**Kick-off: autonomous disinfection mist robot**

Hospitals, schools and offices want corridors and rooms disinfected at night without a person carrying a sprayer. We will build a self-driving robot that carries liquid disinfectant and spreads it as a fine mist.

**Volume and cost.** 200 a year. Works cost is to stay under 4,000 euros each, and all tooling together under 15,000 euros.

**Mist.** Carry 14 litres and mist at least 2 litres an hour, released 1.1 m or more above the floor. Liquids are dilute chlorine- and peroxide-based disinfectants. A leak must not reach the battery, and staff must be able to empty the tank without power.

**Running.** 4.5 hours on one charge at 24 V nominal and 180 W mean draw. Top speed 0.8 m/s. Filled, it must stand unpowered on a 5 degree ramp and pull away up it at 0.5 m/s². It must cross door thresholds of 8 mm.

**Size.** At most 450 mm wide, 700 mm long and 1,450 mm high over everything. It must turn round on the spot within 900 mm. Empty mass at most 65 kg, so that two people can lift it into a van.

**People.** It works where staff may still be walking. It must see obstacles ahead and beside it, and know that the floor behind is clear before it reverses. Anyone must be able to stop it, from behind or standing beside it. One person must be able to wheel it away with a flat battery.

**Charging dock (existing).** Two sprung fingers with 4 mm tips, 111 and 125 mm above the floor, 7 A. The robot arrives within 25 mm sideways. The infrared beacon shines 73 mm above the floor. The dock's face is flat, 300 mm high, and must not press anything but the contacts.

**Service.** Battery, fuses and electronics must be reachable without taking the tank or mist equipment off. Indoor use, with wet floors and daily wiping.

**Design reasoning**

**What the brief asks of the wheels**

The mass budget is 50 kg empty, but the parts add up to nearer 56, so I size the drive for 70 kg filled. On 5 degrees the slope pulls 70 × 9.81 × sin 5° = 60 N. Gaining 0.5 m/s² adds 35 N and rolling about 14 N, so 109 N in all. On two wheels of 75 mm radius that is 4.1 N m each. Standing needs 2.2 N m each. At the brief's 65 kg empty, 79 kg filled, pulling away would need 4.6 N m. Low mass therefore pays, and the covers are 1.2 mm steel.

**Drive wheels in the middle**

With the axle 200 mm behind the middle of a 520 mm base, the nose corner swings at √(460² + 180²) = 494 mm. That is a 988 mm circle, too large for 900. With the axle in the middle, the farthest point is the corner of the screen head, at √(343² + 105²) = 359 mm, or 718 mm across. Four castors then stand 200 mm ahead and behind.

Six wheels on a rigid chassis would fail at a door. With the front castors on an 8 mm threshold the middle rises 4 mm and the drive wheels leave the floor, so they need springs. A trailing arm with its pivot 80 mm ahead, at axle height, would turn 55 N of thrust into 55 × 75 / 80 = 52 N of load change. Each wheel instead slides straight up and down, 10 mm each way, on two 16 mm shafts in long ball bushes.

Two springs of 2.18 N/mm, 28.5 mm compressed, give 124 N. With 33 N of unsprung weight, each tyre carries 157 N. At full bump it is 201 N, acting 51 mm outside the slides: 10 N m on two bushes, or about 150 N each over half their length, against a rating of 1,230 N.

**Hub motors with a separate brake**

Only 160 mm is free between the wheel carriers, too little for two gearmotors end to end. I choose direct-drive hub motors of 4 N m rated and 8 N m peak, in turned aluminium drums with 150 × 42 polyurethane tyres. At 102 rpm they give 0.8 m/s.

They hold nothing without current, so each has a spring-applied brake of 3.2 N m against the 2.2 needed. A hold-to-run button under the head opens both brakes. Rolling at 2 % of 687 N then takes about 14 N.

The axle is C45, hollow for the leads. If half the filled robot lands on one wheel, 343 N × 40 mm bends the 15 mm stub. Its 8 mm bore and the set screws' flat leave about 280 mm³, so 13.7 N m gives 49 MPa.

**Liquid above, battery below**

A low tank would need a pump. Over a 350 mm square plan, 14 litres stand 114 mm high, in the space the electronics need above the battery. I put the tank on top of a shallow mist chamber, which it feeds by gravity through a solenoid valve and a float valve. The price is 14 kg above 540 mm.

Four ultrasonic discs under 30 mm of liquid make up to 2.4 l/h for 100 W. A compressor and nozzle would have to share the same 180 W. A fan blows over the liquid, and the mist rises through a tapered chimney in the tank into a 75 mm PVC mast with four arms. Condensate runs back down.

The air spout's floor is 21 mm above the working level. A high-level sensor shuts the feed 6 mm up, leaving 15 mm. Pulling away up the ramp tilts the surface by 0.0875 + 0.051, which over 101 mm of half length is 14 mm. That leaves 1 mm once the surface has settled, but at a sudden start it can overshoot by another 5: the sensor must sit lower or the spout higher.

Leaks in the tub run through a funnel and a pipe past the electronics to a hose under the chassis. The cables enter by a riser 32 mm high, above any puddle. The tank empties by gravity through a self-sealing coupling at the rear.

**Forming 200 a year without large tools**

Injection tools for the two 350 mm mist covers would break the 15,000 euro limit. They are vacuum formed in ABS with 1 degree of draft, and their rims are routed to 345.2 mm to fit the 344.4 mm tank shelf. The tank is rotationally moulded HDPE, which gives a closed body with the chimney through it.

Chassis, deck and covers are laser-cut and folded steel, powder coated. Frame tubes are sawn and welded. Carriers are milled 6061, with both shaft seats reamed in one set-up so that the shafts stay parallel. The air duct joins spout, fan mount, sump and gutter, so it is printed in nylon powder. Parts that stand in the liquid are PP, PVC, HDPE, PPSU, silicone, EPDM and 316 steel. The PA12 duct and the ABS tub and funnel take drained liquid and leaks.

**Seeing and stopping**

The lidar looks out of an open slot from 210 to 262 mm above the floor, with a depth camera low in the nose. The body hides about 85 degrees astern. A time-of-flight sensor in the head's overhang watches the floor there, and the robot reverses only to dock, and only while that floor is clear.

One stop button is on the head, 1.04 m up; the other is in the rear panel. The rear one is sunk in a well, its tip 3.7 mm behind the faces of the dock contacts, so a flat dock cannot press it.

**Power and leads**

A 25.6 V, 35 Ah lithium iron phosphate pack stores 896 Wh. Keeping back a tenth for the brake release would leave 806 Wh, or 4.48 h at 180 W, so a reserve battery of 15 Wh feeds the release instead. It has eight small cells of the same kind and charges from the pack through a diode. Shutting down at a twentieth then leaves 851 Wh, or 4.7 h. The discs take 100 W, computer and screen 24, brakes 16, fan 7 and feed valve 3. That leaves 30 W for driving, sensors and losses.

Motor and brake leads loop in the tray under the chassis, so the wheels can move, and rise through grommets. Head cables run inside the middle upright. The lidar's lead parts at a coupler just inside the rear panel.

Motors, brakes, bushes, castors, battery, driver, computer, sensors, atomizer, fan and solenoid valves are bought.

**Building it, and getting back in**

1. Weld and coat the chassis, deck frame and shell.
2. Fit the wheel units from below, then tray and castors.
3. Slide in the battery; fit the electronics and test.
4. Drop on the deck, shim its 4 mm side gaps and fit the head.
5. Build and leak-test the mist unit aside, fix it with four nuts under the deck and push in the mast.
6. Slide the shell on from the front and close the rear panel.

The covers come off first. The rear panel frees battery and fuses, and the shell frees the rest of the base, with the mist unit in place. A hatch in the tub's right side frees the mist unit's own board and converter.

**Check against the brief**

- Width 372 mm over the deck screws, length 603 mm over the head (411 and 611 mm with castors swung outward), height 1,286 mm, turning circle 718 mm: met.
- Empty mass: met on the estimate as drawn, 50 to 56 of 65 kg; flank sensors, bumper, ballast and any larger pack must share the 9 kg left; to be weighed.
- 14 litres: the tank holds about 15, met. Mist rate 2.4 l/h by the atomizer's rating: to be tested. Outlets above 1,260 mm: met.
- 4.5 hours at 180 W: 4.7 h from a new pack, met. One worn by 5 % gives 4.49 h and falls short, so the pack must grow by as much wear as the buyer wants covered, which is still to be asked; mean draw to be tested.
- 0.8 m/s: met. Standing on the ramp: 2.2 of 3.2 N m and a grip of 60 / 314 = 0.19, met in the dry; a wet ramp has to be tried. Pulling away takes 4.1 N m, just over the 4 N m rating but well within the 8 N m peak for the 1.6 s it lasts, and a grip of 0.35: met on a dry floor at 70 kg, to be tested on a wet one.
- 8 mm threshold: travel is enough. The castors share 373 N. With the centre of mass an estimated 40 mm behind the axle, the rear pair carries about 255 N and from rest needs 200 N of push: 7.5 of the 8 N m peak a wheel, and a grip near 0.65. To be tested; on a wet floor it may need a run-up. Wet floors rarely grip so well, so it must take thresholds at speed, and back off for a new run if stopped on one, which its control doesn't allow yet. With the drive wheels already across, that run is shorter than the 200 mm between them and the rear castors: to be tested, as is whether the jolt wets the air spout.
- Dock heights, the 25 mm sideways error and the flat face, which meets the contacts first: met, provided that face stands at least 75 mm out from any wall, as the head overhangs; the buyer has yet to confirm that.
- Stops within reach: the head's is 1.04 m up and at most 256 mm in from either side, met. View ahead: met at lidar height. Whether the depth camera sees a table edge above it in time has to be worked out from its field of view. To the sides: missed beside the tail, where up to 263 mm is hidden; each flank needs a floor sensor like the rear one, whose place has to be worked out. Rear view: to be tested. There is no bumper. A soft one round nose and sides must cut the drives on contact; its depth and the speed near people have to be worked out from the stopping distance.
- Wheeling it away flat: about 14 N once the brakes are open. With the pack quite dead and no charge cord they would stay shut, so the reserve battery feeds their release: at 19 W, its 15 Wh last 48 minutes; to be tested. With the tank empty, a backward pull at the crossbar, 885 mm up, may lift the front castors, as the sprung wheels carry over half the weight and the rear castors swing in to 170 mm behind the axle. At 50 kg, (490 × 130 − 314 × 170) / 885 = 12 N does it, hardly more than the 10 N that roll it: missed. Ballast low in the nose must hold them down; its mass has to be worked out within the brief's 65 kg, and costs drive torque.
- Leaks and emptying without power: provided for, to be tested. Resistance to the disinfectants, including the brass contacts and the printed duct: to be tested.
- Wet floors and daily wiping: the hubs are sealed and the deck sheds water outside the covers, but the rear panel's vents open toward the electronics. Not shown; if a wet cloth drives drops through, they need a drip guard behind them.
- Service access: met. The mist unit's own board and converter lie under the tank, so a hatch with a foam gasket, 224 × 70 mm in the clear, lets both be unscrewed and taken out through the tub's side. Screw heads or loose nuts would lie out of reach in the 7 mm between tub and deck, so the converter's screws go down into a threaded steel strip bonded there. The battery is held by a stop and its tray, not clamped.
- Works and tooling cost: not costed; both must be, against 4,000 and 15,000 euros, before release. Laser-cut steel, formed ABS, the moulded tank and the printed duct serve it. The large covers' edges are brushed by hand before coating, and the works cost must include it.

The model does not yet have the flank sensors, the bumper, the ballast and the lower level sensor or higher spout, and each of them holds up its release.

design.py (build123d, millimetres) builds the pieces and their assembly, and ends with product, the parts list, where each made piece names the folder of its shop programs. Its other words: bodies: what moves as one, the first standing still; joins: how the copies of a body hold; joints: a tree, each at 0 in the pose drawn; holds_by: the pair that keeps a setting, or hand, or load; stops: copies that meet at the end of a range; rolls: how it runs on the floor; springs: their two ends; cables: drawn only; order: each copy with the way it comes from, and how far; show: about six seconds of the product at work; along: threaded on before the wire is fixed; carries: the load of its use; yearly: how many are made in a year; spec: the ratings, loads, sizes and flows of such a product; drives: what moves each axis; tools: tool points with their payload. Part 1 of 4:

FILE: design.py
"""Autonomous mist disinfection robot. The nose points to -x, the left side to -y."""

import math

from build123d import *


UP, DOWN, FORE, AFT, LEFT, RIGHT = (0, 0, 1), (0, 0, -1), (-1, 0, 0), (1, 0, 0), (0, -1, 0), (0, 1, 0)
SIDES = (-1, 1)
ON, CUT = (Align.CENTER, Align.CENTER, Align.MIN), Mode.SUBTRACT
PITCH = {3: 0.5, 4: 0.7, 5: 0.8, 6: 1.0, 8: 1.25}
CLEAR = {3: 3.4, 4: 4.5, 5: 5.5, 6: 6.6}
WIDE = {4: 5.5, 5: 6.6}  # holes that meet across bends and welds
CLINCH = {4: (5.4, 7.9, 2), 5: (6.4, 8.7, 2), 6: (8.7, 11, 4)}  # shank, body, height


def grid(xs, ys):
    return [(x, y) for x in xs for y in ys]


def about(centre, half):
    return (centre - half, centre + half)


# Body shell
NOSE_X, TAIL_X, HALF_W = -260, 260, 180
SKIRT_Z, SLOT_Z, ROOF_Z, NOSE_Z, DECK_Z = 95, 210, 262, 352, 385
SLOT_X, DECK_X, CORNER_R = -25, -152, 15
SKIN, SHEET = 1.2, 2  # covers; brackets and trays
EDGE_BREAK, HAND_EDGE = 0.3, 22  # the covers' cut edges are broken before coating, all but the short ones of reliefs and screw holes
INNER_W, PANEL_X = HALF_W - SKIN, TAIL_X - SKIN
WINDOW_W, WINDOW_H, WINDOW_Z = 82, 32, 125
PANE_T, PANE_LAP = 1.5, 4
RETURN_W, RETURN_Z, RELIEF_W = 20, (165, 340), 2  # the rear flanges pass between chassis and rails as the shell slides off forward
NOSE_LAP, PANEL_LIP = 12, 18  # the nose runs under the deck; a lip stiffens the rear panel's top
DECK_PLAY, DECK_LAP = 1, 6  # the deck's flanges hang outside the covers and shed what runs off
DECK_W, DECK_TAIL = HALF_W + DECK_PLAY + SHEET, TAIL_X + DECK_PLAY + SHEET
DECK_GAP, TRIM_W, TRIM_H, TRIM_SQUEEZE = 4, 5, 11, 0.6  # an edge seal shuts the gap between the deck's front flange and the nose
PANEL_SCREWS = grid(about(0, 169), (184, 320))  # y, z
CLEAT_W, CLEAT_FOOT, CLEAT_H, CLEAT_HOLE = 24, 24, 22, 15
CLEAT_Y, CLEAT_FIT, CLEAT_SLOT = 148, 5.2, 8  # a close hole and a slot put the shell and its lidar back in line
REST_X, REST_Y, REST_Z = 200, 168, 162  # with the rear panel off, a ledge in each side of the shell lies on a rest on the chassis and bears 9 N
REST_L, REST_T, REST_RAMP, LEDGE_W, LEDGE_FOOT = 30, 4, (12, 8), 40, 18  # the ramp lifts the shell's tail as it slides on

# Rear panel: y, z
STOP_AT, METER_AT, POWER_AT, SOCKET_AT = (-68, 172), (0, 182), (75, 168), (110, 168)
STOP_OPENING, BUTTON_HOLE = 54, 16.2
STOP_D, STOP_RISE, STOP_TRAVEL, STOP_DEEP = 30, 27, 4, 34  # 16 mm emergency stop, here and on the head
WELL_W, WELL_DEEP, WELL_FOOT = 60, 20, 14  # the mushroom stays 3.7 behind the dock contacts' faces, with 12 of finger room all round
METER_W, METER_H, METER_LAP = 60, 38, 2
VENT_Z, VENTS, VENT_PITCH, VENT_W, VENT_H = 260, 18, 10, 4, 14
DOCK_W, DOCK_H, DOCK_T, DOCK_Z = 104, 80, 10, 97
CONTACT_L, CONTACT_W, CONTACT_T, CONTACT_SUNK, CONTACT_PITCH = 70, 10, 3, 1.5, 50
CONTACT_ZS, DOCK_EYES = (111, 125), grid(about(0, 20), (73,))
DOCK_SCREWS, DOCK_WINDOW, DOCK_EYE_D = grid(about(0, 45), (118,)), (66, 25), 8

# Chassis
PLATE_Z, PLATE_T, PLATE_X, PLATE_W = 100, 4, (-257, 256), 177.5
FLOOR_Z = PLATE_Z + PLATE_T
POST, POST_WALL, POST_XS, POST_Y = 20, 2, (-8, 200), 90
CROSS_Z = DECK_Z - SHEET - POST
BEARER_Z, BEARER_L = 187, POST_XS[1] - POST_XS[0] - POST
RAIL_T, RAIL_H, RAIL_X, RAIL_Y, RAIL_Z = 5, 36, (-130, 240), 177, 361  # the rails also back the shell's top edge
DECK_SCREW_XS, DECK_SCREW_Z = (-110, 88, 178), 366  # the front pair, with painted heads, holds the deck down beside the mist unit's front studs
SHIM_W, SHIM_SLOT, SHIM_T = 25, 6, HALF_W + DECK_PLAY - RAIL_Y  # the deck drops over the welded frame with 4 a side; loose shims then fill the gap at each screw
NOTCH_X, NOTCH_Y, BRAKE_NOTCH_X, BRAKE_NOTCH_Y, VENT_HOLE = 77, 114, 44, 101, 4
DOCK_NOTCH_X, DOCK_NOTCH_Y = 238, 34  # open to the rear, so that the dock's leads come away with the panel
LEAD_HOLE, LEAD_X, MOTOR_LEAD_Y, BRAKE_LEAD_Y = 10, 86.5, 126, 144
DRIVE_LEADS = [(LEAD_X, s * y) for s in SIDES for y in (MOTOR_LEAD_Y, BRAKE_LEAD_Y)]

# Castors: 75 x 25 wheel under a 77 x 67 plate
CASTORS = grid(about(0, 200), about(0, 138))
CASTOR_D, CASTOR_W, CASTOR_TRAIL, CASTOR_PLATE, CASTOR_HOLES = 75, 25, 30, (67, 77, 2.5), (51.5, 61.5)
CASTOR_HUB, CASTOR_AXLE, CASTOR_RACE, CASTOR_RACE_H = 32, 8, 50, 9
CASTOR_SCREWS = [p for x, y in CASTORS for p in grid(about(x, CASTOR_HOLES[0] / 2), about(y, CASTOR_HOLES[1] / 2))]

# Drive tray
TRAY_X, TRAY_Y, TRAY_Z, TRAY_LIP = 95, 175, 30, 22
TRAY_SCREW_X = 107
TRAY_SCREWS = grid(about(0, TRAY_SCREW_X), about(0, 158))
WHEEL_SLOT, BRAKE_SLOT = (142, 48), (66, 28)

# Suspension: each wheel slides straight up and down, so that its thrust does not change its load
WHEEL_D, WHEEL_W, WHEEL_Y = 150, 42, 142
AXLE_Z, SLIDE_Y, TRAVEL = WHEEL_D / 2, 91, 10
CARRIER_X, CARRIER_W, CARRIER_DROP, CARRIER_TOP, CARRIER_END, CARRIER_STEP = 79, 22, 30, 12, 5, (43, 50)  # z from the axle
GUIDE_X, GUIDE_D, GUIDE_L, GUIDE_SEAT = 66, 16, 130, 15.96  # reamed H7: it grips an h6 shaft also when the brake has warmed the carrier
BUSH_D, BUSH_L, BUSH_FLANGE, BUSH_T, BUSH_PCD, BUSH_CBORE, BUSH_SINK = 28, 70, 37, 6, 38, 7.5, 4.1  # LMK16L linear bush
BUSH_HOLES = grid(*[about(0, BUSH_PCD / 2 * math.cos(math.radians(45)))] * 2)
SET_SCREW_Y, SET_SCREW_Z = 5, -18
SPRING_X, SPRING_D, SPRING_WIRE, SPRING_COILS, SPRING_FREE = 24, 17, 1.8, 14, 76.5  # 2.2 N/mm, 62 N as fitted; two, with 33 N unsprung, load a tyre with 157 N
POCKET_D, POCKET_Z = 18.5, -26
SEAT_T, SEAT_SPIGOT, SEAT_PEG, SEAT_PEG_L = 3, 12, 8, PLATE_T
SPRING_Z = AXLE_Z + POCKET_Z
SPRING_L = PLATE_Z - SEAT_T - SPRING_Z
BUFFER, DROOP_X = (12, 3), 42
GUIDES, SPRINGS, DROOP_STOPS = ([(x, s * SLIDE_Y) for s in SIDES for x in about(0, half)] for half in (GUIDE_X, SPRING_X, DROOP_X))
BUSH_SCREWS = [(x + u, y + v) for x, y in GUIDES for u, v in BUSH_HOLES]

# Hub motor, along its axle from the tyre's middle outward
RIM_D, RING_D, RING_BORE, RING_W, STATOR_D, STATOR_W = 126, 112, 101, 22, 100, 26
COIL_BORE, STATOR_SEAT, STATOR_HUB, STATOR_FLAT = 60, 20, 12, 9
CAVITY, COVER_T, HUB_PCD, HUB_SCREWS = 15, 4, 119, 6
INNER_BEARING, OUTER_BEARING = (17, 35, 10, 22.8), (15, 32, 9, 20.4)  # 6003 and 6002: bore, outside, width, inner ring
SEAL_D, SEAL_W, BOSS_D = 28, 5, 44
AXLE_D, AXLE_COLLAR, AXLE_BORE, AXLE_FLAT = 15, 22, 8, 6.5
AXLE_SHOULDER = SLIDE_Y + CARRIER_W / 2 - WHEEL_Y
AXLE_END = AXLE_SHOULDER - CARRIER_W - 1
LEAD_Z, END_FLOAT = -CAVITY / 2, 0.3  # the leads' way out of the axle; room between the drum's bearing and its shoulder on the axle
COVER_FACE = COVER_T - WHEEL_W / 2
SEAL_Z = -CAVITY - INNER_BEARING[2] - 1 - SEAL_W
HUB_HOLES = [(HUB_PCD / 2 * math.cos(a), HUB_PCD / 2 * math.sin(a)) for a in (2 * math.pi * k / HUB_SCREWS for k in range(HUB_SCREWS))]
JACK_HOLES = grid((0,), about(0, HUB_PCD / 2))  # two M3 screws in these let the drum on and off against the magnets' pull
BRAKE_D, BRAKE_T, BRAKE_HUB, BRAKE_HUB_L, BRAKE_DISC, BOSS_FLATS = 88, 18, 49, 7, (70, 3), 41
BRAKE_HOLES, BRAKE_THREAD, BRAKE_LEAD, BRAKE_WAY = grid(about(0, 39), (0,)), 10, (38, -14), 5

# Battery and electrics in the base
PACK_L, PACK_W, PACK_H, PACK_X, PAD_T, CRADLE_H = 350, 140, 88, -5, 3, 30
PACK_Z, PACK_TAIL = FLOOR_Z + SHEET + PAD_T, PACK_X + PACK_L / 2
PACK_PLUG, PLUG_SIZE = (39, 144), (8, 32, 14)  # on the rear face: y, z
STRAP_AT, STRAP_SIZE = (-20, 172), (24, 70, 20)  # the pack's pull strap: y, z
TOP_PAD = (150, 40, 10)  # 1 clear of the pack: it only catches it on a bump
STOP_W, STOP_FOOT, STOP_H, STOP_SLOT = 60, 58, 28, 9
STOP_SCREWS = grid((PACK_TAIL + STOP_FOOT - 12,), about(0, 20))  # behind the shelf
SHELF_X, SHELF_Y, SHELF_W, SHELF_L, SHELF_Z = sum(POST_XS) / 2, 6, 240, 184, BEARER_Z + POST + 1
SHELF_T, SHELF_SCREW_X, RIVET_NUT_HOLE = 3, 82, 7
SHELF_TOP = SHELF_Z + SHELF_T
DRIVER_Y, DRIVER_HOLES = -78, grid(about(0, 65), about(0, 36))
COMPUTER_Y, COMPUTER_HOLES = 6, grid(about(0, 54), about(0, 30))
CONTROL_Y, CONTROL_SIZE, BOARD_T, BOARD_EDGE, STANDOFF_H = 84, (136, 68), 1.6, 4, 10
CONTROL_HOLES = grid(*(about(0, s / 2 - BOARD_EDGE) for s in CONTROL_SIZE))
CONTROL_PLUGS = {"imu": (-36, 26), "mist": (-17, 26), "head stop": (2, 26), "power": (20, 26), "supply": (36, 26), "release": (50, 26),
                 "driver": (-36, -26), "coil": (-20, -26), "stop": (-2, -26), "dock left": (17, -26), "dock right": (34, -26), "push": (49, -26),
                 "converter": (-57, 16), "meter": (-57, -14), "charge": (58, 17), "pack": (58, -17), "reserve": (-42, -8)}
CONTROL_USB = (-24, 2)  # the module's socket
SHELF_TAPS = [(x, y0 + y) for y0, holes in ((DRIVER_Y, DRIVER_HOLES), (COMPUTER_Y, COMPUTER_HOLES), (CONTROL_Y, CONTROL_HOLES)) for x, y in holes]
LUG_T, LUG_X, CONVERTER_LUG_X = 4.5, 27, 34
FUSE_AT, CONTACTOR_AT, CONVERTER_AT, IMU_AT = (134, 130), (200, -138), (-125, 120), (-116, -120)
FUSE_H, CONTACTOR_H, CONVERTER_H, IMU_H, DRIVER_H, COMPUTER_H = 48, 60, 27, 15, 37, 40
RESERVE_AT, RESERVE_H = (-200, 138), 54  # this battery feeds only the brake release
UNIT_SCREWS = [(x, y) for (x0, y), half in ((FUSE_AT, LUG_X), (CONTACTOR_AT, LUG_X), (CONVERTER_AT, CONVERTER_LUG_X), (IMU_AT, LUG_X), (RESERVE_AT, LUG_X)) for x in about(x0, half)]

# Lidar and depth camera
LIDAR_X, LIDAR_D = -220, 68
LIDAR_Z, LIDAR_BASE_H, LIDAR_ROTOR_H, LIDAR_HOLES = 196, 22, 30, grid(about(0, 18), about(0, 18))
HANGER_L, HANGER_Y, HANGER_FOOT, HANGER_HOLES = 64, 48, 22, grid(about(0, 20), about(0, 60))
HANGER_H, LIDAR_STUDS = SLOT_Z - SKIN - LIDAR_Z + SHEET, [(LIDAR_X + x, y) for x, y in HANGER_HOLES]
CAMERA_X, CAMERA_SIZE, CAMERA_PITCH = -230, (24, 80, 24), 45
ANGLE_W, ANGLE_FOOT, ANGLE_HOLES = 64, 24, grid((15,), about(0, 22))
BRACKET_SCREWS = [(CAMERA_X + x, y) for x, y in ANGLE_HOLES] + STOP_SCREWS
CLEAT_SCREWS, PANEL_FEET = grid((NOSE_X + SKIN + CLEAT_HOLE,), about(0, CLEAT_Y)), grid(about(0, CLEAT_Y), (FLOOR_Z + CLEAT_HOLE,))
COUPLER_AT, COUPLER_SIZE = (214, 202.5), (40, 8, 14)  # on the shell's left wall, just inside the rear panel: x, z

# Rear frame
FRAME_TOP, FRAME_D, FRAME_W, MIDDLE_W, FRAME_R = 905, 30, 40, 30, 22
FRAME_X, FRAME_WALL, CAP_START = TAIL_X - FRAME_D / 2, 1.5, 22  # the cap starts 22 degrees round the corner
UPRIGHT_L, UPRIGHT_Y = FRAME_TOP - FRAME_W - DECK_Z, HALF_W - FRAME_W / 2
GUSSET_L, GUSSET_H, GUSSET_Y = 50, 40, 176
TAB_X, TAB_Y, TAB_W, TAB_H = 55, 173.5, 20, 12  # the tabs guide the mist unit on to its holes
FRAME_BORE = 25

# Screen head; x from the frame's middle, z from its top
HEAD_W, HEAD_H, HEAD_FOOT, HEAD_TOP = 210, 111, (-85, 98), (-49, 36)
HEAD_OUTLINE = [(HEAD_FOOT[1], 0), (HEAD_TOP[1], HEAD_H), (HEAD_TOP[0], HEAD_H), (HEAD_FOOT[0], 0)]
HEAD_INNER = HEAD_W / 2 - SKIN
HEAD_CLEAT_XS = (-45, 50)
FACE_W, FACE_H, ACRYLIC_T, EYE_D, PUPIL_D, EYES = 208, 112, 2, 54, 16, grid(about(0, 45), (12,))
SCREEN_W, SCREEN_H = 186, 108
SCREEN_BODY, SPEAKER_D, SPEAKER_HOLE = (166, 92, 14), 50, 44
DOME_X, DOME_D, DOME_H, HEAD_STOP_AT = -9, 63, 52, (-18, 70)
HEAD_WAY, HEAD_WAY_BORE = 20, 16  # grommets at both ends of the middle upright
RELEASE_AT = (35, 62)  # the brake release lies under the fingers of a hand on the crossbar
WATCH_X, WATCH_SIZE, WATCH_LENS, WATCH_HOLES = 52, (30, 44, 14), 14, grid((0,), about(0, 16))  # the rear sensor looks down from the overhang on the floor behind the tail
DOME_WALL, DOME_TOP, AERIAL_HOLE = 7, 3, 10.2
DOME_HOLES = [((DOME_D - DOME_WALL) / 2 * math.cos(a), (DOME_D - DOME_WALL) / 2 * math.sin(a)) for a in (math.radians(k) for k in (0, 120, 240))]

# Mist unit; x from its middle
MIST_X, MIST_W, MIST_Z, SEAM_Z, MIST_TOP, MIST_R, MIST_EDGE = 43, 350, 392, 532, 748, 30, 8
MIST_WALL, SEAM_GAP, DRAFT = 2.7, 0.8, 1  # the halves taper away from the seam
TUB_FLOOR, LEAN = MIST_Z + MIST_WALL, math.tan(math.radians(DRAFT))
GAUGE_W, GAUGE_H, GAUGE_Z = 18, 132, 627
FASCIA_W, FASCIA_H, KNOB_Z, LAMP_Z, KNOB_D, KNOB_H = 138, 94, 475, 510, 40, 16
GRILLE_Y, GRILLE_Z, GRILLE_H, GRILLE_SLOT, GRILLE_PITCH, GRILLE_SLOTS = 55, 448, 72, 5, 8, 5
GRIP_W, GRIP_H, GRIP_R, GRIP_Z = 220, 28, 8, 700
LID_W, LID_FRONT, LID_WRAP = 290, -140, 65
LID_Z = MIST_TOP + ACRYLIC_T
FILLER_AT, CAP_D, CAP_H = (-88, -72), 70, 3
PILLARS, PILLAR_AF, PILLAR_THREAD = grid(about(0, 128), about(0, 132)), 12, 14
FOOT_D, FOOT_NUT, STUD_IN = 24, 4.7, 12  # a stud from each pillar passes through foot and deck
FOOT_WEB, DECK_STUDS = MIST_Z - DECK_Z - FOOT_NUT, [(MIST_X + x, y) for x, y in PILLARS]
RIM_BORE, RIM_DEEP = 345.2, 9  # both rims are routed inside to fit the tank shelf
HOLDER_AT, TAP_AT = (26, 494), (26, 450)  # fuse holder and the tank's drain coupling in the rear wall: y, z
PORT_HOLE, POT_HOLE, LAMP_HOLE = 12, 7.3, 5.2
TUBE_D, TUBE_WALL, TUBE_HOLE, TUBE_GRIP = 20, 1.5, 25, 19  # metric PVC pipe, held in grommets that it squeezes 17 %
ENTRY_AT, RISER_Z = (8, 128), (372, 427)  # the cables enter by a riser that stands 32 above the tub's floor
WASTE_AT, DOWN_PIPE_Z = (97, -136), (96, 387)  # the chamber's drain and any leak in the tub run down one pipe into the waste hose
DECK_ENTRY, DECK_WASTE = ((MIST_X + x, y) for x, y in (ENTRY_AT, WASTE_AT))
WASTE_HOSE, WASTE_Z, ELBOW_SPIGOT = (10, 14), 87, 16  # bore, outside; elbow and hose stay above the castor wheels
STOW_X, STOW_Y, STOW_CLIPS = 228, 54, (((184, 54), AFT), ((228, -44), LEFT))  # the hose is stowed between the rear castors, and unclipped reaches 150 behind the tail
STOW_SCREWS, STOW_BASE = [at for at, _ in STOW_CLIPS], 3
FUNNEL_D, FUNNEL_BORE, FUNNEL_FLANGE, FUNNEL_T, FUNNEL_L = 16, 13, 28, 2, 20
BOOST_AT, MIST_BOARD_AT, MIST_BOARD_SIZE = (72, 128), (-63, 128), (100, 56)
STRIP_SIZE = (80, 12, 4)  # under the tub; the converter's screws are driven into it from above
HATCH_W, HATCH_H, HATCH_R, HATCH_RIM, HATCH_Z = 224, 70, 8, 14, 469  # board and converter come out through the tub's right side
HATCH_T, HATCH_FRAME_T = 3, 10
HATCH_SCREWS = grid((0, *about(0, (HATCH_W + HATCH_RIM) / 2)), about(0, (HATCH_H + HATCH_RIM) / 2))
MIST_BOARD_HOLES = grid(*(about(0, s / 2 - BOARD_EDGE) for s in MIST_BOARD_SIZE))
MIST_PLUGS = {"level": (-30, 20), "high": (-14, 20), "link": (2, 20), "supply": (18, 20), "enable": (31, 20),
              "lamp": (-33, -20), "knob": (-19, -20), "feed": (0, -20), "drain": (15, -20), "fan": (30, -20)}

# Tank, chamber and air path
DIVIDER_Z, DIVIDER_T, DIVIDER_W, DIVIDER_BORE, DIVIDER_THREAD = 525, 15, 344.4, 110, 10.5  # with the tank off, a hand reaches the discs through the bore
TANK_W, TANK_H, TANK_CORNER, TANK_R, TANK_EDGE, TANK_WALL = 320, 198, 72, 30, 9, 4  # holds 14 litres; the pillars cage its corners
TANK_Z = DIVIDER_Z + DIVIDER_T
CHIMNEY_D, CHIMNEY_WAIST, SOCKET_D, SOCKET_DEEP = 110, 82, 84.4, 42
CHIMNEY_RING, RING_SEAT, RING_SUNK = (128, 148, 8), 149, 5.8  # soft foam: bore, outside, thickness; even the empty tank squeezes it to 5.8
NECK_D, NECK_H, NECK_BORE, NECK_LEAD, NECK_RING = 66, 6, 60.6, 1, (67, 95, 10)  # foam, squeezed to 7.5 under the hood
VALVE_AT, SENSOR_AT, TANK_PORT, PORT_BORE, SPIGOT_D, BUSH_WAY = (-88, 0), (30, -125), 14, 10, 11, 22
BASIN_X, BASIN_L, BASIN_W, BASIN_H, BASIN_R, BASIN_EDGE, BASIN_DRAFT, BASIN_WALL, BASIN_RIM = -15, 210, 176, 95, 22, 9, 3, 2.7, 17
GASKET_T, GASKET_GAP = 3, 2.1
BASIN_TOP = DIVIDER_Z - GASKET_GAP
BASIN_FLOOR = BASIN_TOP - BASIN_H + BASIN_WALL
BASIN_SCREWS = grid((BASIN_X - 90, BASIN_X, BASIN_X + 90), about(0, BASIN_W / 2 + 10)) + [(x, s * y) for x, y in zip(about(BASIN_X, BASIN_L / 2 + 10), (40, 72)) for s in SIDES]
ATOMIZER_SIZE, ATOMIZER_HOLES, DISCS = (85, 130, 28), grid(about(0, 29), about(0, 58)), grid(about(0, 22), about(0, 24))
DRAIN_AT, DRAIN_GAP, BASIN_PORT = (62, -55), 1.2, (20, 508)  # gasket and sealing washers are squeezed from 1.5; the cable's port: x, z
FAN_Y, FAN_Z, FAN_W, FAN_T, FAN_HOLES = -55, 452, 80, 25, grid(about(0, 35.75), about(0, 35.75))  # 80 mm fan, 71.5 square
DUCT_X, DUCT_W, DUCT_WALL, HEADER_Y, HEADER_H, EAR_L = (110, 136), 84, 2, 66, 24, 16
DUCT_EARS = grid((sum(DUCT_X) / 2,), (FAN_Y - (DUCT_W + EAR_L) / 2, HEADER_Y + EAR_L / 2))
SUMP_Z, GUTTER_X, GUTTER_Y, GUTTER_TOP, NOZZLE_D, NOZZLE_BORE, NOZZLE_L = 398, 84, (WASTE_AT[1] - 8, -42), 420, 10, 8, 7  # the drain's 9 ml/s stand 5 deep in the sump, 7 below the fan
SPOUT_Z, SPOUT_W, SPOUT_H, SPOUT_R, SPOUT_TIP = 511, 124, 12, 4, 84  # its floor lies 21 above the liquid: dry on a 5 degree ramp
BAFFLE_X, BAFFLE_W, BAFFLE_H, BAFFLE_FOOT, BAFFLE_T = 56, 128, 28, 20, 1
BAFFLE_SCREWS = grid((BAFFLE_X + 14,), about(0, 45))
BELL_D, BELL_BORE, BELL_H, BELL_ROOF, ORIFICE = 44, 37, 61, 13, 3
VALVE_THREAD, VALVE_STUD, VALVE_SUNK = 8, 14, 6  # a stud and a sunk nut hold the bell under the shelf, its inlet turned toward the hose
FLOAT_D, FLOAT_H, FLOAT_PAD, FLOAT_LIFT, FLOAT_SCREW = 36, 36, 3, 3, 3  # it shuts with the liquid at 486, 30 above the discs
TIP_R = 2.5  # the float's silicone ball tip centres itself on the orifice's reamed edge
FLOAT_DROP = BELL_ROOF + FLOAT_LIFT + FLOAT_PAD + FLOAT_H

# Feed: strainer, self-closing outlet, tee, a solenoid valve that is shut without current, hose, float valve. The tee's other leg empties the tank without power
FEED_AT, FEED_Z, FEED_REACH = (-40, -132), 508, 35  # the solenoid valve stands so far ahead of the tee
FEED_X = FEED_AT[0] - FEED_REACH
STRAINER_PORT, STRAINER_D, STRAINER_H, STRAINER_WAY, STRAINER_SUNK = 20, 16, 30, 28, 3
TEE_D, TEE_FLAT, TEE_H, TEE_FLANGE, TEE_T, TEE_PILOT, TEE_HOLES, INLET_H = 30, 12, 34, 49, 4, 16, grid((0,), about(0, 20)), 22
FEED_PORT, BARB_PORT, PORT_PITCH, PORT_DEEP, PORT_IN = 10, 8, 1, 7, 6  # taper threads to DIN 158, sealed with PTFE tape
HOSE, HOSE_BEND, BARB_BORE, BARB_L, BARB_NECK, BAND_W = (6, 10), 25, 4, 15, 5, 6  # bore, outside
HIGH_AT = (30, 492)  # on the chamber's rear wall: y, z; 6 above the working level the sensor shuts the feed, and a ramp then takes 14 of the 15 left under the spout

# Mast
COLLAR_D, COLLAR_H, COLLAR_NECK, COLLAR_RING_T = 118, 34, 84, 2
COLLAR_Z = LID_Z + COLLAR_RING_T
SPIGOT_L, GROOVE_Z, GROOVE_D, GROOVE_W, PIPE_SOCKET, GLUE_PLAY = 52, -36, 79.1, 4, 40, 0.2  # the O-ring is squeezed 12 %
COLLAR_PILOT, COLLAR_PILOT_L = 86, 7  # steadies the mast in lid and hood, whose holes clear the O-ring
PIPE_D, PIPE_WALL, MAST_TOP = 75, 3, 1270  # metric PVC pipe
STAR_H, STAR_D, STAR_VENT = 55, 76, 10
STAR_SPIGOT, STAR_BORE, STAR_ROOF = 25, 40, 7
PIPE_Z, STAR_Z = COLLAR_Z + COLLAR_H - PIPE_SOCKET, MAST_TOP - STAR_H
OUTLET_D, OUTLET_WALL, OUTLET_REACH, OUTLET_RISE, OUTLET_Z, OUTLET_TURN, OUTLETS = 24, 2, 195, 12, 1234, 62, 4
OUTLET_SEAT = 24
OUTLET_WAYS = [(math.cos(a) * math.cos(math.radians(OUTLET_RISE)), math.sin(a) * math.cos(math.radians(OUTLET_RISE)), math.sin(math.radians(OUTLET_RISE)))
               for a in (math.radians(OUTLET_TURN + 360 * k / OUTLETS) for k in range(OUTLETS))]


# ---------------------------------------------------------------- features


def seat(point, way=UP, x=None):
    """The place at point whose z runs along way."""
    return Location(Plane(point, x_dir=x, z_dir=way))


def level(points, z):
    return [(x, y, z) for x, y in points]


def block(x, y, z, mode=Mode.ADD):
    with Locations(tuple(sum(span) / 2 for span in (x, y, z))):
        Box(*(abs(span[1] - span[0]) for span in (x, y, z)), mode=mode)


def rods(d, points, way, length, mode=Mode.ADD):
    with Locations(*[seat(p, way) for p in points]):
        Cylinder(d / 2, length, align=ON, mode=mode)


def holes(d, points, way, depth):
    rods(d, points, way, depth, CUT)


def drilled(d, points, way, depth):
    """Blind holes that end in the drill's point."""
    holes(d, points, way, depth)
    with Locations(*[seat(Vector(p) + Vector(way) * depth, way) for p in points]):
        Cone(d / 2, 0, 0.3 * d, align=ON, mode=CUT)


def tapped(d, points, way, depth, pitch=None):
    pitch = pitch or PITCH[d]
    drilled(d - pitch, points, way, depth + 3 * pitch)
    holes(d, points, way, depth)


def outline(points, plane=Plane.XZ):
    with BuildSketch(plane) as sketch:
        Polygon(*points, align=None)
    return sketch.sketch


def panel(w, h, r, points=((0, 0),), plane=Plane.XY):
    """Rounded rectangles; slots where r is half the width."""
    with BuildSketch(plane) as sketch:
        with Locations(*points):
            if r >= min(w, h) / 2:
                SlotOverall(max(w, h), min(w, h), rotation=90 * (h > w))
            else:
                RectangleRounded(w, h, r)
    return sketch.sketch


def folded(points, t, plane=Plane.XZ, radii=None):
    """The section of a bent sheet: points run along one face, the metal lies on their left; inner radii are t unless given."""
    face = [Vector(p) for p in points]
    runs = [(b - a).normalized() for a, b in zip(face, face[1:])]
    lefts = [Vector(-run.Y, run.X) for run in runs]
    back = [p + (a + b) * (t / (1 + a.dot(b))) for p, a, b in zip(face, lefts[:1] + lefts, lefts + lefts[-1:])]
    with BuildSketch(plane) as sketch:
        Polygon(*[(p.X, p.Y) for p in face + back[::-1]], align=None)
        for k, r in enumerate(radii or [t] * (len(face) - 2), 1):
            outside = runs[k - 1].cross(runs[k]).Z > 0
            fillet(sketch.vertices().sort_by_distance(face[k])[0], r + t * outside)
            fillet(sketch.vertices().sort_by_distance(back[k])[0], r + t * (not outside))
    return sketch.sketch


def cut_edges(sheet, t):
    """The edges of a sheet's outline and openings, on both faces."""
    broad = [face for face in sheet.faces() if 2 * face.area > t * sum(edge.length for edge in face.edges())]
    rims = [edge for face in broad for cut in (*face.outer_wire().edges(), *face.inner_wires()) if cut.length > HAND_EDGE for edge in cut.edges()]
    return ShapeList(edge for edge in rims if rims.count(edge) == 1).sort_by(SortBy.LENGTH, reverse=True)


def arc_strip(r, t, start, end):
    """Part of a ring in XZ, between angles from +z toward +x."""
    on = lambda radius: [(radius * math.sin(math.radians(a)), radius * math.cos(math.radians(a))) for a in (start, (start + end) / 2, end)]
    outer, inner = on(r + t), on(r)
    with BuildSketch(Plane.XZ) as sketch:
        with BuildLine():
            ThreePointArc(*outer)
            ThreePointArc(*inner)
            Line(outer[0], inner[0])
            Line(outer[2], inner[2])
        make_face()
    return sketch.sketch


def box_tube(w, h, wall, plane=Plane.XY):
    with BuildSketch(plane) as sketch:
        RectangleRounded(w, h, wall)
        Rectangle(w - 2 * wall, h - 2 * wall, mode=CUT)
    return sketch.sketch


def hexagon(flats, z=0):
    with BuildSketch(Plane.XY.offset(z)) as sketch:
        RegularPolygon(flats / 2, 6, major_radius=False)
    return sketch.sketch


def ring(bore, d, h, z=0):
    with BuildPart() as part:
        revolve(outline([(bore / 2, z), (d / 2, z), (d / 2, z + h), (bore / 2, z + h)]), Axis.Z)
    return part.part


def slope(foot, top, way):
    """A sloping face of the head, at its middle."""
    rise = Vector(top - foot, 0, HEAD_H).normalized()
    return Plane(((foot + top) / 2, 0, HEAD_H / 2), x_dir=(0, way, 0), z_dir=Vector(0, way, 0).cross(rise))


def basin_in(z):
    """How far the chamber's walls have drawn in at that height."""
    return (BASIN_TOP - BASIN_WALL - z) * math.tan(math.radians(BASIN_DRAFT))


def mist_side(z):
    """Half the mist unit's width at that height."""
    return MIST_W / 2 - abs(z - SEAM_Z) * LEAN


def mist_front(z):
    """The mist unit's front face at that height."""
    return Plane((-mist_side(z), 0, z), x_dir=LEFT, z_dir=(-1, 0, math.copysign(LEAN, z - SEAM_Z)))


def mist_rear(y, z):
    """The tub's rear face at that place."""
    return Plane((mist_side(z), y, z), x_dir=RIGHT, z_dir=(1, 0, -LEAN))


FACE, SCREEN = slope(HEAD_FOOT[0], HEAD_TOP[0], -1), slope(HEAD_FOOT[1], HEAD_TOP[1], 1)


# ---------------------------------------------------------------- chassis


def make_chassis_plate():
    with BuildPart() as plate:
        block(PLATE_X, about(0, PLATE_W), (0, PLATE_T))
        fillet(plate.edges().filter_by(Axis.Z), CORNER_R - 2)
        for x, y in ((NOTCH_X, NOTCH_Y), (BRAKE_NOTCH_X, BRAKE_NOTCH_Y)):  # room for wheels and brakes
            extrude(panel(2 * x, 2 * (PLATE_W - y), 5, grid((0,), about(0, PLATE_W))), PLATE_T, mode=CUT)
        extrude(panel(2 * (PLATE_X[1] - DOCK_NOTCH_X), 2 * DOCK_NOTCH_Y, 5, [(PLATE_X[1], 0)]), PLATE_T, mode=CUT)
        extrude(panel(CLEAT_FIT, CLEAT_SLOT, CLEAT_FIT, CLEAT_SCREWS[1:]), PLATE_T, mode=CUT)
        for d, points in ((CLINCH[6][0], CASTOR_SCREWS), (CLINCH[5][0], TRAY_SCREWS), (BUSH_D + 0.4, GUIDES), (SEAT_PEG, SPRINGS), (CLEAT_FIT, CLEAT_SCREWS[:1]),
                          (4, UNIT_SCREWS + BRACKET_SCREWS + BUSH_SCREWS + STOW_SCREWS), (LEAD_HOLE, DRIVE_LEADS), (TUBE_HOLE, [DECK_WASTE]), (VENT_HOLE, grid([x - 5 for x in POST_XS], about(0, POST_Y)))):
            holes(d, level(points, 0), UP, PLATE_T)
    return plate.part


def make_battery_cradle():
    """A channel that is also the chassis's backbone."""
    half, front = PACK_W / 2 + 1 + SHEET, -PACK_L / 2 - SHEET
    with BuildPart() as cradle:
        extrude(folded([(-half, CRADLE_H), (-half, 0), (half, 0), (half, CRADLE_H)], SHEET, Plane.YZ.offset(front + 2 * SHEET)), PACK_L - 2 * SHEET, dir=AFT)
        extrude(folded([(front, CRADLE_H), (front, 0), (0, 0)], SHEET), half - 2 * SHEET, both=True)
    return cradle.part


def make_post():
    with BuildPart() as post:
        extrude(box_tube(POST, POST, POST_WALL), CROSS_Z - FLOOR_Z)
    return post.part


def make_cross_tube():
    with BuildPart() as tube:
        extrude(box_tube(POST, POST, POST_WALL), RAIL_Y - RAIL_T, both=True)
    return tube.part


def make_bearer():
    """Carries the shelf."""
    with BuildPart() as bearer:
        extrude(box_tube(POST, POST, POST_WALL, Plane.YZ), BEARER_L / 2, both=True)
        holes(RIVET_NUT_HOLE, level(grid(about(0, SHELF_SCREW_X), (0,)), POST / 2), DOWN, POST_WALL)
    return bearer.part


def make_deck_rail():
    with BuildPart() as rail:
        extrude(panel(RAIL_X[1] - RAIL_X[0], RAIL_H, 2, [(sum(RAIL_X) / 2, RAIL_Z - DECK_SCREW_Z)]), RAIL_T)
        holes(5, level(grid(DECK_SCREW_XS, (0,)), 0), UP, RAIL_T)
    return rail.part


def make_shell_rest():
    half, h = REST_L / 2, REST_Z - FLOOR_Z
    with BuildPart() as rest:
        extrude(outline([(-half, 0), (half, 0), (half, h), (REST_RAMP[0] - half, h), (-half, h - REST_RAMP[1])]), REST_T / 2, both=True)
        fillet(rest.edges().filter_by(Axis.Y).filter_by(lambda e: e.center().Z > 0), 3)
    return rest.part


def make_drive_tray(brushed=True):
    h, lip = PLATE_Z - TRAY_Z, PLATE_Z - TRAY_Z - SHEET
    with BuildPart() as tray:
        extrude(folded([(-TRAY_X - TRAY_LIP, lip), (-TRAY_X, lip), (-TRAY_X, 0), (TRAY_X, 0), (TRAY_X, lip), (TRAY_X + TRAY_LIP, lip)], SHEET), TRAY_Y - 2 * SHEET, both=True)
        if brushed:
            chamfer(cut_edges(tray, SHEET), EDGE_BREAK)  # end walls and lips
        extrude(folded([(-TRAY_Y, h), (-TRAY_Y, 0), (TRAY_Y, 0), (TRAY_Y, h)], SHEET, Plane.YZ), TRAY_X - 2 * SHEET, both=True)
        for s in SIDES:  # the side walls cover the corners
            block(about(0, TRAY_X), (s * TRAY_Y, s * (TRAY_Y - SHEET)), (3 * SHEET, h))
        extrude(panel(*WHEEL_SLOT, 3, grid((0,), about(0, WHEEL_Y - 0.5))), SHEET, mode=CUT)
        extrude(panel(*BRAKE_SLOT, 3, grid((0,), about(0, BRAKE_NOTCH_Y - 1 + BRAKE_SLOT[1] / 2))), SHEET, mode=CUT)
        holes(WIDE[5], level(TRAY_SCREWS, lip), UP, SHEET)
        if brushed:
            chamfer(cut_edges(tray, SHEET).filter_by(lambda e: abs(e.center().Y) > TRAY_Y - 2 * SHEET or e.center().Z < 2 * SHEET), EDGE_BREAK)  # side walls and wheel slots
    return tray.part


def angle(w, foot, h, t, screws, d):
    """An angle with its upright at x = 0 and its foot toward +x."""
    with BuildPart() as part:
        extrude(folded([(0, h), (0, 0), (foot, 0)], t), w / 2, both=True)
        if screws:
            holes(d, level(screws, 0), UP, t)
    return part.part


def make_cleat():
    return angle(CLEAT_W, CLEAT_FOOT, CLEAT_H, SHEET, [(CLEAT_HOLE, 0)], CLINCH[5][0])


def make_shell_ledge():
    return angle(LEDGE_W, LEDGE_FOOT, CLEAT_H, SHEET, [], 0)


def make_battery_stop():
    with BuildPart() as stop:
        add(angle(STOP_W, STOP_FOOT, STOP_H, SHEET, [], 0))
        extrude(panel(STOP_SLOT, CLEAR[4], CLEAR[4], [(x - PACK_TAIL, y) for x, y in STOP_SCREWS]), SHEET, mode=CUT)  # it is set against the pack
    return stop.part


def make_camera_bracket():
    with BuildPart() as bracket:
        add(angle(ANGLE_W, ANGLE_FOOT, WINDOW_Z - FLOOR_Z + 8, SHEET, ANGLE_HOLES, CLEAR[4]))
        holes(CLEAR[3], [(0, y, WINDOW_Z - FLOOR_Z) for y in about(0, CAMERA_PITCH / 2)], AFT, SHEET)
    return bracket.part


def hat(half, foot, h, t, w):
    """A hat section along x with its feet on z = 0."""
    with BuildPart() as part:
        extrude(folded([(-half - foot, 0), (t - half, 0), (t - half, h - t), (half - t, h - t), (half - t, 0), (half + foot, 0)], t, Plane.YZ), w / 2, both=True)
    return part.part


def make_lidar_hanger():
    """Hangs by its feet under the slot floor."""
    with BuildPart() as hanger:
        add(hat(HANGER_Y, HANGER_FOOT, HANGER_H, SHEET, HANGER_L))
        holes(WIDE[4], level(HANGER_HOLES, 0), UP, SHEET)
        holes(CLEAR[3], level(LIDAR_HOLES, HANGER_H), DOWN, SHEET)
    return hanger.part


def make_electronics_shelf():
    with BuildPart() as shelf:
        extrude(panel(SHELF_L, SHELF_W, 5), SHELF_T)
        holes(WIDE[5], level(grid(about(0, SHELF_SCREW_X), about(0, POST_Y)), 0), UP, SHELF_T)
        holes(3, level(SHELF_TAPS, 0), UP, SHELF_T)
    return shelf.part


def pad(w, h, t, r):
    with BuildPart() as part:
        extrude(panel(w, h, r), t)
    return part.part


def make_battery_pad():
    return pad(PACK_L - 20, PACK_W - 10, PAD_T, 5)


def make_shelf_pad():
    return pad(*TOP_PAD, 5)


def board(size, screws):
    with BuildPart() as part:
        extrude(panel(*size, 2), BOARD_T)
        holes(3.2, level(screws, 0), UP, BOARD_T)
    return part.part


def make_controller_board():
    return board(CONTROL_SIZE, CONTROL_HOLES)


def make_mist_board():
    return board(MIST_BOARD_SIZE, MIST_BOARD_HOLES)


# ---------------------------------------------------------------- suspension and hub motor


def carrier_side():
    half = [(CARRIER_X, -CARRIER_DROP), (CARRIER_X, CARRIER_END), (CARRIER_STEP[1], CARRIER_END), (CARRIER_STEP[0], CARRIER_TOP)]
    with BuildSketch(Plane.XZ) as side:
        Polygon(*half, *[(-x, z) for x, z in half[::-1]], align=None)
        fillet(side.vertices().filter_by(lambda v: abs(v.X) < CARRIER_X - 1), 8.5)
        fillet(side.vertices().filter_by(lambda v: abs(v.X) > CARRIER_X - 1), 2)
    return side.sketch


CARRIER_HOLES = ((AXLE_D, [(0, 0)]), (CLEAR[4], BRAKE_HOLES), (BRAKE_WAY, [BRAKE_LEAD]))
CARRIER_SEATS, CARRIER_POCKETS = (level(grid(about(0, x), (0,)), CARRIER_TOP) for x in (GUIDE_X, SPRING_X))
CARRIER_SET_SCREWS = grid((0,), about(0, SET_SCREW_Y))


def make_wheel_carrier():
    """Holds axle, brake, two guide shafts and two springs."""
    high = CARRIER_TOP + CARRIER_DROP
    with BuildPart() as carrier:
        extrude(carrier_side(), CARRIER_W / 2, both=True)
        for d, points in CARRIER_HOLES:
            holes(d, [(x, -CARRIER_W / 2, z) for x, z in points], RIGHT, CARRIER_W)
        holes(GUIDE_SEAT, CARRIER_SEATS, DOWN, high)
        holes(POCKET_D, CARRIER_POCKETS, DOWN, CARRIER_TOP - POCKET_Z)
        holes(VENT_HOLE, CARRIER_POCKETS, DOWN, high)  # drains the pockets
        holes(5, level(CARRIER_SET_SCREWS, -CARRIER_DROP), UP, CARRIER_DROP)
        holes(CLEAR[5], level(CARRIER_SET_SCREWS, -CARRIER_DROP), UP, CARRIER_DROP + SET_SCREW_Z)
    return carrier.part


def turned(profile):
    """A body of revolution from (radius, z) points."""
    with BuildPart() as part:
        revolve(outline(profile), Axis.Z)
    return part.part


PEG_R, GUIDE_R = SEAT_PEG / 2 + 0.04, SPRING_D / 2 - SPRING_WIRE - 0.4
SEAT_PROFILE = [(0, -SEAT_PEG_L), (PEG_R - 0.6, -SEAT_PEG_L), (PEG_R, 0.6 - SEAT_PEG_L), (PEG_R, 0), (SPRING_D / 2, 0), (SPRING_D / 2, SEAT_T),
                (GUIDE_R, SEAT_T), (GUIDE_R, SEAT_T + 4), (GUIDE_R - 2, SEAT_T + SEAT_SPIGOT), (0, SEAT_T + SEAT_SPIGOT)]


def make_spring_seat():
    return turned(SEAT_PROFILE)


def make_suspension_spring():
    return ring(SPRING_D - 2 * SPRING_WIRE, SPRING_D, SPRING_L)


STUB_R, INNER_R, OUTER_R = AXLE_D / 2 - 0.015, INNER_BEARING[0] / 2 - 0.006, OUTER_BEARING[0] / 2 - 0.006  # journals g6: the standing inner rings slide on
AXLE_TIP = CAVITY + OUTER_BEARING[2]
AXLE_PROFILE = [(0, AXLE_END), (STUB_R - 0.5, AXLE_END), (STUB_R, AXLE_END + 0.5), (STUB_R, AXLE_SHOULDER), (INNER_R - 0.4, AXLE_SHOULDER), (INNER_R, AXLE_SHOULDER + 1),
                (INNER_R, -CAVITY), (AXLE_COLLAR / 2, -CAVITY), (AXLE_COLLAR / 2, 0), (STATOR_SEAT / 2 + 0.02, 0), (STATOR_SEAT / 2 + 0.02, CAVITY - 0.5), (STATOR_SEAT / 2 - 0.5, CAVITY),
                (OUTER_R, CAVITY), (OUTER_R, AXLE_TIP - 0.5), (OUTER_R - 0.5, AXLE_TIP), (0, AXLE_TIP)]
AXLE_BORE_DEEP, LEAD_DEEP = -AXLE_END - 2, AXLE_COLLAR / 2 - 1


def make_axle():
    with BuildPart() as axle:
        revolve(outline(AXLE_PROFILE), Axis.Z)
        drilled(AXLE_BORE, [(0, 0, AXLE_END)], UP, AXLE_BORE_DEEP)
        block(about(0, AXLE_D), (-AXLE_D, -AXLE_FLAT), about(AXLE_SHOULDER - CARRIER_W / 2, CARRIER_W / 2 - 2), CUT)  # for the set screws
        block(about(0, STATOR_SEAT), (-STATOR_SEAT, -STATOR_FLAT), (0, CAVITY), CUT)  # keys the stator
        drilled(AXLE_BORE, [(0, -AXLE_COLLAR / 2, LEAD_Z)], RIGHT, LEAD_DEEP)
    return axle.part


DRUM_BOSS, DRUM_FLOOR = AXLE_TIP + 3.5, AXLE_TIP + END_FLOAT
DRUM_SEAT, COVER_SEAT = OUTER_BEARING[1] / 2 - 0.01, INNER_BEARING[1] / 2 - 0.01  # N7, as the outer rings turn
DRUM_OUTSIDE = [(RIM_D / 2, COVER_FACE), (RIM_D / 2, WHEEL_W / 2 - 1), (RIM_D / 2 - 1, WHEEL_W / 2), (BOSS_D / 2 + 6, WHEEL_W / 2), (BOSS_D / 2, DRUM_BOSS), (0, DRUM_BOSS)]
DRUM_INSIDE = [(RING_D / 2 + 0.5, COVER_FACE), (RING_D / 2, COVER_FACE + 0.5), (RING_D / 2, RING_W / 2), (RING_D / 2 - 3, RING_W / 2), (RING_D / 2 - 3, CAVITY),
               (DRUM_SEAT + 0.5, CAVITY), (DRUM_SEAT, CAVITY + 0.5), (DRUM_SEAT, DRUM_FLOOR), (OUTER_BEARING[1] / 2 - 2.5, DRUM_FLOOR),
               (OUTER_BEARING[1] / 2 - 2.5, AXLE_TIP + 1), (0, AXLE_TIP + 1)]
HUB_THREAD = 7


def make_hub_drum():
    with BuildPart() as drum:
        revolve(outline(DRUM_OUTSIDE + DRUM_INSIDE[::-1]), Axis.Z)
        tapped(3, level(HUB_HOLES, COVER_FACE), UP, HUB_THREAD)
    return drum.part


PILOT_R, SEAL_FLOOR = RING_D / 2 - 0.02, SEAL_Z + SEAL_W
COVER_OUTSIDE = [(BOSS_D / 2 - 3, SEAL_Z), (BOSS_D / 2, SEAL_Z + 3), (BOSS_D / 2, -WHEEL_W / 2), (RIM_D / 2 - 0.2, -WHEEL_W / 2), (RIM_D / 2 - 0.2, COVER_FACE),
                 (PILOT_R, COVER_FACE), (PILOT_R, -CAVITY - 0.5), (PILOT_R - 0.5, -CAVITY)]
COVER_INSIDE = [(COVER_SEAT + 0.5, -CAVITY), (COVER_SEAT, -CAVITY - 0.5), (COVER_SEAT, SEAL_FLOOR + 1), (SEAL_D / 2 - 1, SEAL_FLOOR + 1),
                (SEAL_D / 2 - 1, SEAL_FLOOR), (SEAL_D / 2, SEAL_FLOOR), (SEAL_D / 2, SEAL_Z + 0.5), (SEAL_D / 2 + 0.5, SEAL_Z)]


def make_hub_cover():
    with BuildPart() as cover:
        revolve(outline(COVER_OUTSIDE + COVER_INSIDE), Axis.Z)
        holes(CLEAR[3], level(HUB_HOLES, COVER_FACE), DOWN, COVER_T)
        holes(3, level(JACK_HOLES, COVER_FACE), DOWN, COVER_T)
        for s in SIDES:  # flats that drive the brake's hub
            block(about(0, BOSS_D / 2), (s * BOSS_FLATS / 2, s * BOSS_D / 2), (SEAL_Z, -WHEEL_W / 2), CUT)
    return cover.part

# ---------------------------------------------------------------- body shell


def make_body_wrap(brushed=True):
    """Both sides and the lower front in one blank; z from the skirt's edge."""
    lip, top, bend = HALF_W - RETURN_W, NOSE_Z - SKIRT_Z, (PANEL_X - 2 * SKIN, PANEL_X)
    low, high = (z - SKIRT_Z for z in RETURN_Z)
    plan = [(PANEL_X, lip), (PANEL_X, HALF_W), (NOSE_X, HALF_W), (NOSE_X, -HALF_W), (PANEL_X, -HALF_W), (PANEL_X, -lip)]
    with BuildPart() as wrap:
        extrude(folded(plan, SKIN, Plane.XY, [SKIN, CORNER_R - SKIN, CORNER_R - SKIN, SKIN]), top, dir=UP)
        block((NOSE_X, SLOT_X), about(0, HALF_W), (SLOT_Z - SKIRT_Z, top), CUT)
        for span in ((0, low), (high, top)):
            block(bend, about(0, HALF_W), span, CUT)
        for s in SIDES:  # cheeks of the nose; beyond the flanges the sides run straight to the rear panel
            for x, z in (((NOSE_X, SLOT_X), (ROOF_Z - SKIRT_Z, top)), (bend, (0, low - RELIEF_W)), (bend, (high + RELIEF_W, top))):
                block(x, (s * INNER_W, s * HALF_W), z)
        fillet(wrap.edges().filter_by(Axis.Y).group_by(Axis.X)[0].group_by(Axis.Z)[-1], 2 * SKIN)
        extrude(panel(WINDOW_W, WINDOW_H, 2, [(0, WINDOW_Z - SKIRT_Z)], Plane.YZ.offset(NOSE_X)), SKIN, mode=CUT)
        holes(CLINCH[4][0], [(PANEL_X, y, z - SKIRT_Z) for y, z in PANEL_SCREWS], FORE, SKIN)
        if brushed:
            chamfer(cut_edges(wrap, SKIN), EDGE_BREAK)
    return wrap.part


def make_slot_floor():
    with BuildPart() as floor:
        block((NOSE_X + SKIN, SLOT_X), about(0, INNER_W), (0, SKIN))
        fillet(floor.edges().filter_by(Axis.Z).group_by(Axis.X)[0], CORNER_R - SKIN)
        holes(LIDAR_D + 3, [(LIDAR_X, 0, 0)], UP, SKIN)
        holes(4, level(LIDAR_STUDS, 0), UP, SKIN)
    return floor.part


def make_slot_roof():
    with BuildPart() as roof:
        extrude(folded([(NOSE_X + SKIN - SLOT_X, 0), (0, 0), (0, SLOT_Z - SKIN - ROOF_Z)], SKIN), INNER_W, both=True)
    return roof.part


def make_nose(brushed=True):
    with BuildPart() as nose:
        extrude(folded([(DECK_X + NOSE_LAP - NOSE_X, 0), (0, 0), (0, ROOF_Z - NOSE_Z)], SKIN), INNER_W, both=True)
        if brushed:
            chamfer(cut_edges(nose, SKIN), EDGE_BREAK)
    return nose.part


def make_camera_window():
    return pad(WINDOW_W + 2 * PANE_LAP, WINDOW_H + 2 * PANE_LAP, PANE_T, 3)


def make_rear_panel(brushed=True):
    """Lying flat: x is the robot's y, y its height."""
    top = NOSE_Z - 2 * SKIN
    with BuildPart() as rear:
        with BuildSketch():
            with Locations((0, (SKIRT_Z + top) / 2)):
                RectangleRounded(2 * HALF_W, top - SKIRT_Z, 2)
            with Locations((0, VENT_Z)):
                with GridLocations(VENT_PITCH, 0, VENTS, 1):
                    SlotOverall(VENT_H, VENT_W, rotation=90, mode=CUT)
            with Locations(METER_AT):
                Rectangle(METER_W - 2 * METER_LAP, METER_H - 2 * METER_LAP, mode=CUT)
            with Locations((0, sum(CONTACT_ZS) / 2)):
                RectangleRounded(*DOCK_WINDOW, 3, mode=CUT)
        extrude(amount=SKIN)
        extrude(folded([(NOSE_Z, SKIN - PANEL_LIP), (NOSE_Z, SKIN), (NOSE_Z - PANEL_LIP, SKIN)], SKIN, Plane.YZ), HALF_W - 3, both=True)
        for d, points in ((STOP_OPENING, [STOP_AT]), (BUTTON_HOLE, [POWER_AT, SOCKET_AT]), (WIDE[4], PANEL_SCREWS), (WIDE[5], PANEL_FEET), (CLEAR[4], DOCK_SCREWS)):
            holes(d, level(points, 0), UP, SKIN)
        if brushed:
            chamfer(cut_edges(rear, SKIN), EDGE_BREAK)
    return rear.part


def make_stop_well():
    with BuildPart() as well:
        add(hat(WELL_W / 2, WELL_FOOT, WELL_DEEP, SHEET, WELL_W))
        holes(BUTTON_HOLE, [(0, 0, WELL_DEEP)], DOWN, SHEET)
    return well.part


CONTACT_SCREWS = grid(about(0, CONTACT_PITCH / 2), CONTACT_ZS)


def dock(points):
    return [(y, z - DOCK_Z) for y, z in points]


def make_dock_block():
    with BuildPart() as part:
        extrude(panel(DOCK_W, DOCK_H, 4), DOCK_T)
        extrude(panel(CONTACT_L + 0.4, CONTACT_W + 0.4, 3.2, dock(grid((0,), CONTACT_ZS)), Plane.XY.offset(DOCK_T)), -CONTACT_SUNK, mode=CUT)
        for d, points in ((CLEAR[3], CONTACT_SCREWS), (4, DOCK_SCREWS), (DOCK_EYE_D, DOCK_EYES)):
            holes(d, level(dock(points), 0), UP, DOCK_T)
    return part.part


COUNTERSINK = 6.8  # ISO 10642 M3


def make_dock_contact():
    with BuildPart() as contact:
        extrude(panel(CONTACT_L, CONTACT_W, 3), CONTACT_T)
        with Locations(*level(grid(about(0, CONTACT_PITCH / 2), (0,)), CONTACT_T)):
            CounterSinkHole(CLEAR[3] / 2, COUNTERSINK / 2, counter_sink_angle=90)
    return contact.part


# ---------------------------------------------------------------- deck, frame and head


def make_deck(brushed=True):
    """z from its top face; the slits at its corners are welded shut and ground smooth"""
    rim, front, bend = NOSE_Z - DECK_LAP - DECK_Z, NOSE_Z + DECK_GAP - DECK_Z, 2 * SHEET
    with BuildPart() as deck:
        extrude(folded([(DECK_TAIL, rim), (DECK_TAIL, 0), (DECK_X, 0), (DECK_X, front)], SHEET), DECK_W - bend, both=True)
        extrude(folded([(DECK_W, rim), (DECK_W, 0), (-DECK_W, 0), (-DECK_W, rim)], SHEET, Plane.YZ.offset(DECK_X + bend)), DECK_TAIL - DECK_X - 2 * bend, dir=AFT)
        for s in SIDES:  # the side flanges cover the corners
            block((DECK_X, DECK_TAIL), (s * DECK_W, s * (DECK_W - SHEET)), (rim, -bend - SHEET))
        for x, z in ((DECK_X + SHEET / 2, front), (DECK_TAIL - SHEET / 2, rim)):
            block(about(x, SHEET / 2), about(0, HALF_W), (z, -bend - SHEET))
        holes(WIDE[5], [(x, -DECK_W, DECK_SCREW_Z - DECK_Z) for x in DECK_SCREW_XS], RIGHT, 2 * DECK_W)
        for d, points in ((WIDE[5], DECK_STUDS), (TUBE_HOLE, [DECK_ENTRY, DECK_WASTE]), (HEAD_WAY, [(FRAME_X, 0)])):
            holes(d, level(points, 0), DOWN, SHEET)
        holes(VENT_HOLE, level(grid((FRAME_X,), about(0, UPRIGHT_Y)), 0), DOWN, SHEET)
        if brushed:
            chamfer(cut_edges(deck, SHEET), EDGE_BREAK)
    return deck.part


def make_gusset():
    with BuildPart() as gusset:
        extrude(outline([(0, 0), (0, GUSSET_H), (-2, GUSSET_H), (-GUSSET_L, 2), (-GUSSET_L, 0)]), SHEET / 2, both=True)
    return gusset.part


def make_mist_tab():
    with BuildPart() as tab:
        extrude(outline([(-TAB_W / 2, 0), (TAB_W / 2, 0), (TAB_W / 2, TAB_H), (-TAB_W / 2, TAB_H)]), SHEET / 2, both=True)
        fillet(tab.edges().filter_by(Axis.Y).group_by(Axis.Z)[-1], 3)
    return tab.part


def make_side_upright():
    with BuildPart() as upright:
        extrude(box_tube(FRAME_D, FRAME_W, FRAME_WALL), UPRIGHT_L)
    return upright.part


def make_middle_upright():
    with BuildPart() as upright:
        extrude(box_tube(FRAME_D, MIDDLE_W, FRAME_WALL), UPRIGHT_L)
    return upright.part


def make_crossbar():
    """Lying along x, with its top toward +y."""
    with BuildPart() as bar:
        extrude(panel(2 * HALF_W, 2 * FRAME_W, FRAME_R, [(0, -FRAME_W / 2)]), FRAME_D / 2, both=True)
        chamfer(bar.faces().filter_by(Axis.Z).edges(), EDGE_BREAK)
        extrude(box_tube(FRAME_W, FRAME_D, FRAME_WALL, Plane.YZ), HALF_W, both=True, mode=Mode.INTERSECT)
        holes(FRAME_BORE, [(0, -FRAME_W / 2, 0)], RIGHT, FRAME_W)
    return bar.part


CAP_W = FRAME_D - 2 * FRAME_WALL - 0.2


def make_corner_cap():
    """Closes the crossbar's rounded end; its origin is the corner's centre."""
    with BuildPart() as cap:
        extrude(arc_strip(FRAME_R - FRAME_WALL, FRAME_WALL, CAP_START, 90), CAP_W / 2, both=True)
        block((FRAME_R - FRAME_WALL, FRAME_R), about(0, CAP_W / 2), (FRAME_R + FRAME_WALL - FRAME_W, 0))
    return cap.part


HEAD_SCREWS, WATCH_SCREWS = grid(HEAD_CLEAT_XS, about(0, HEAD_INNER - CLEAT_HOLE)), [(WATCH_X + x, y) for x, y in WATCH_HOLES]
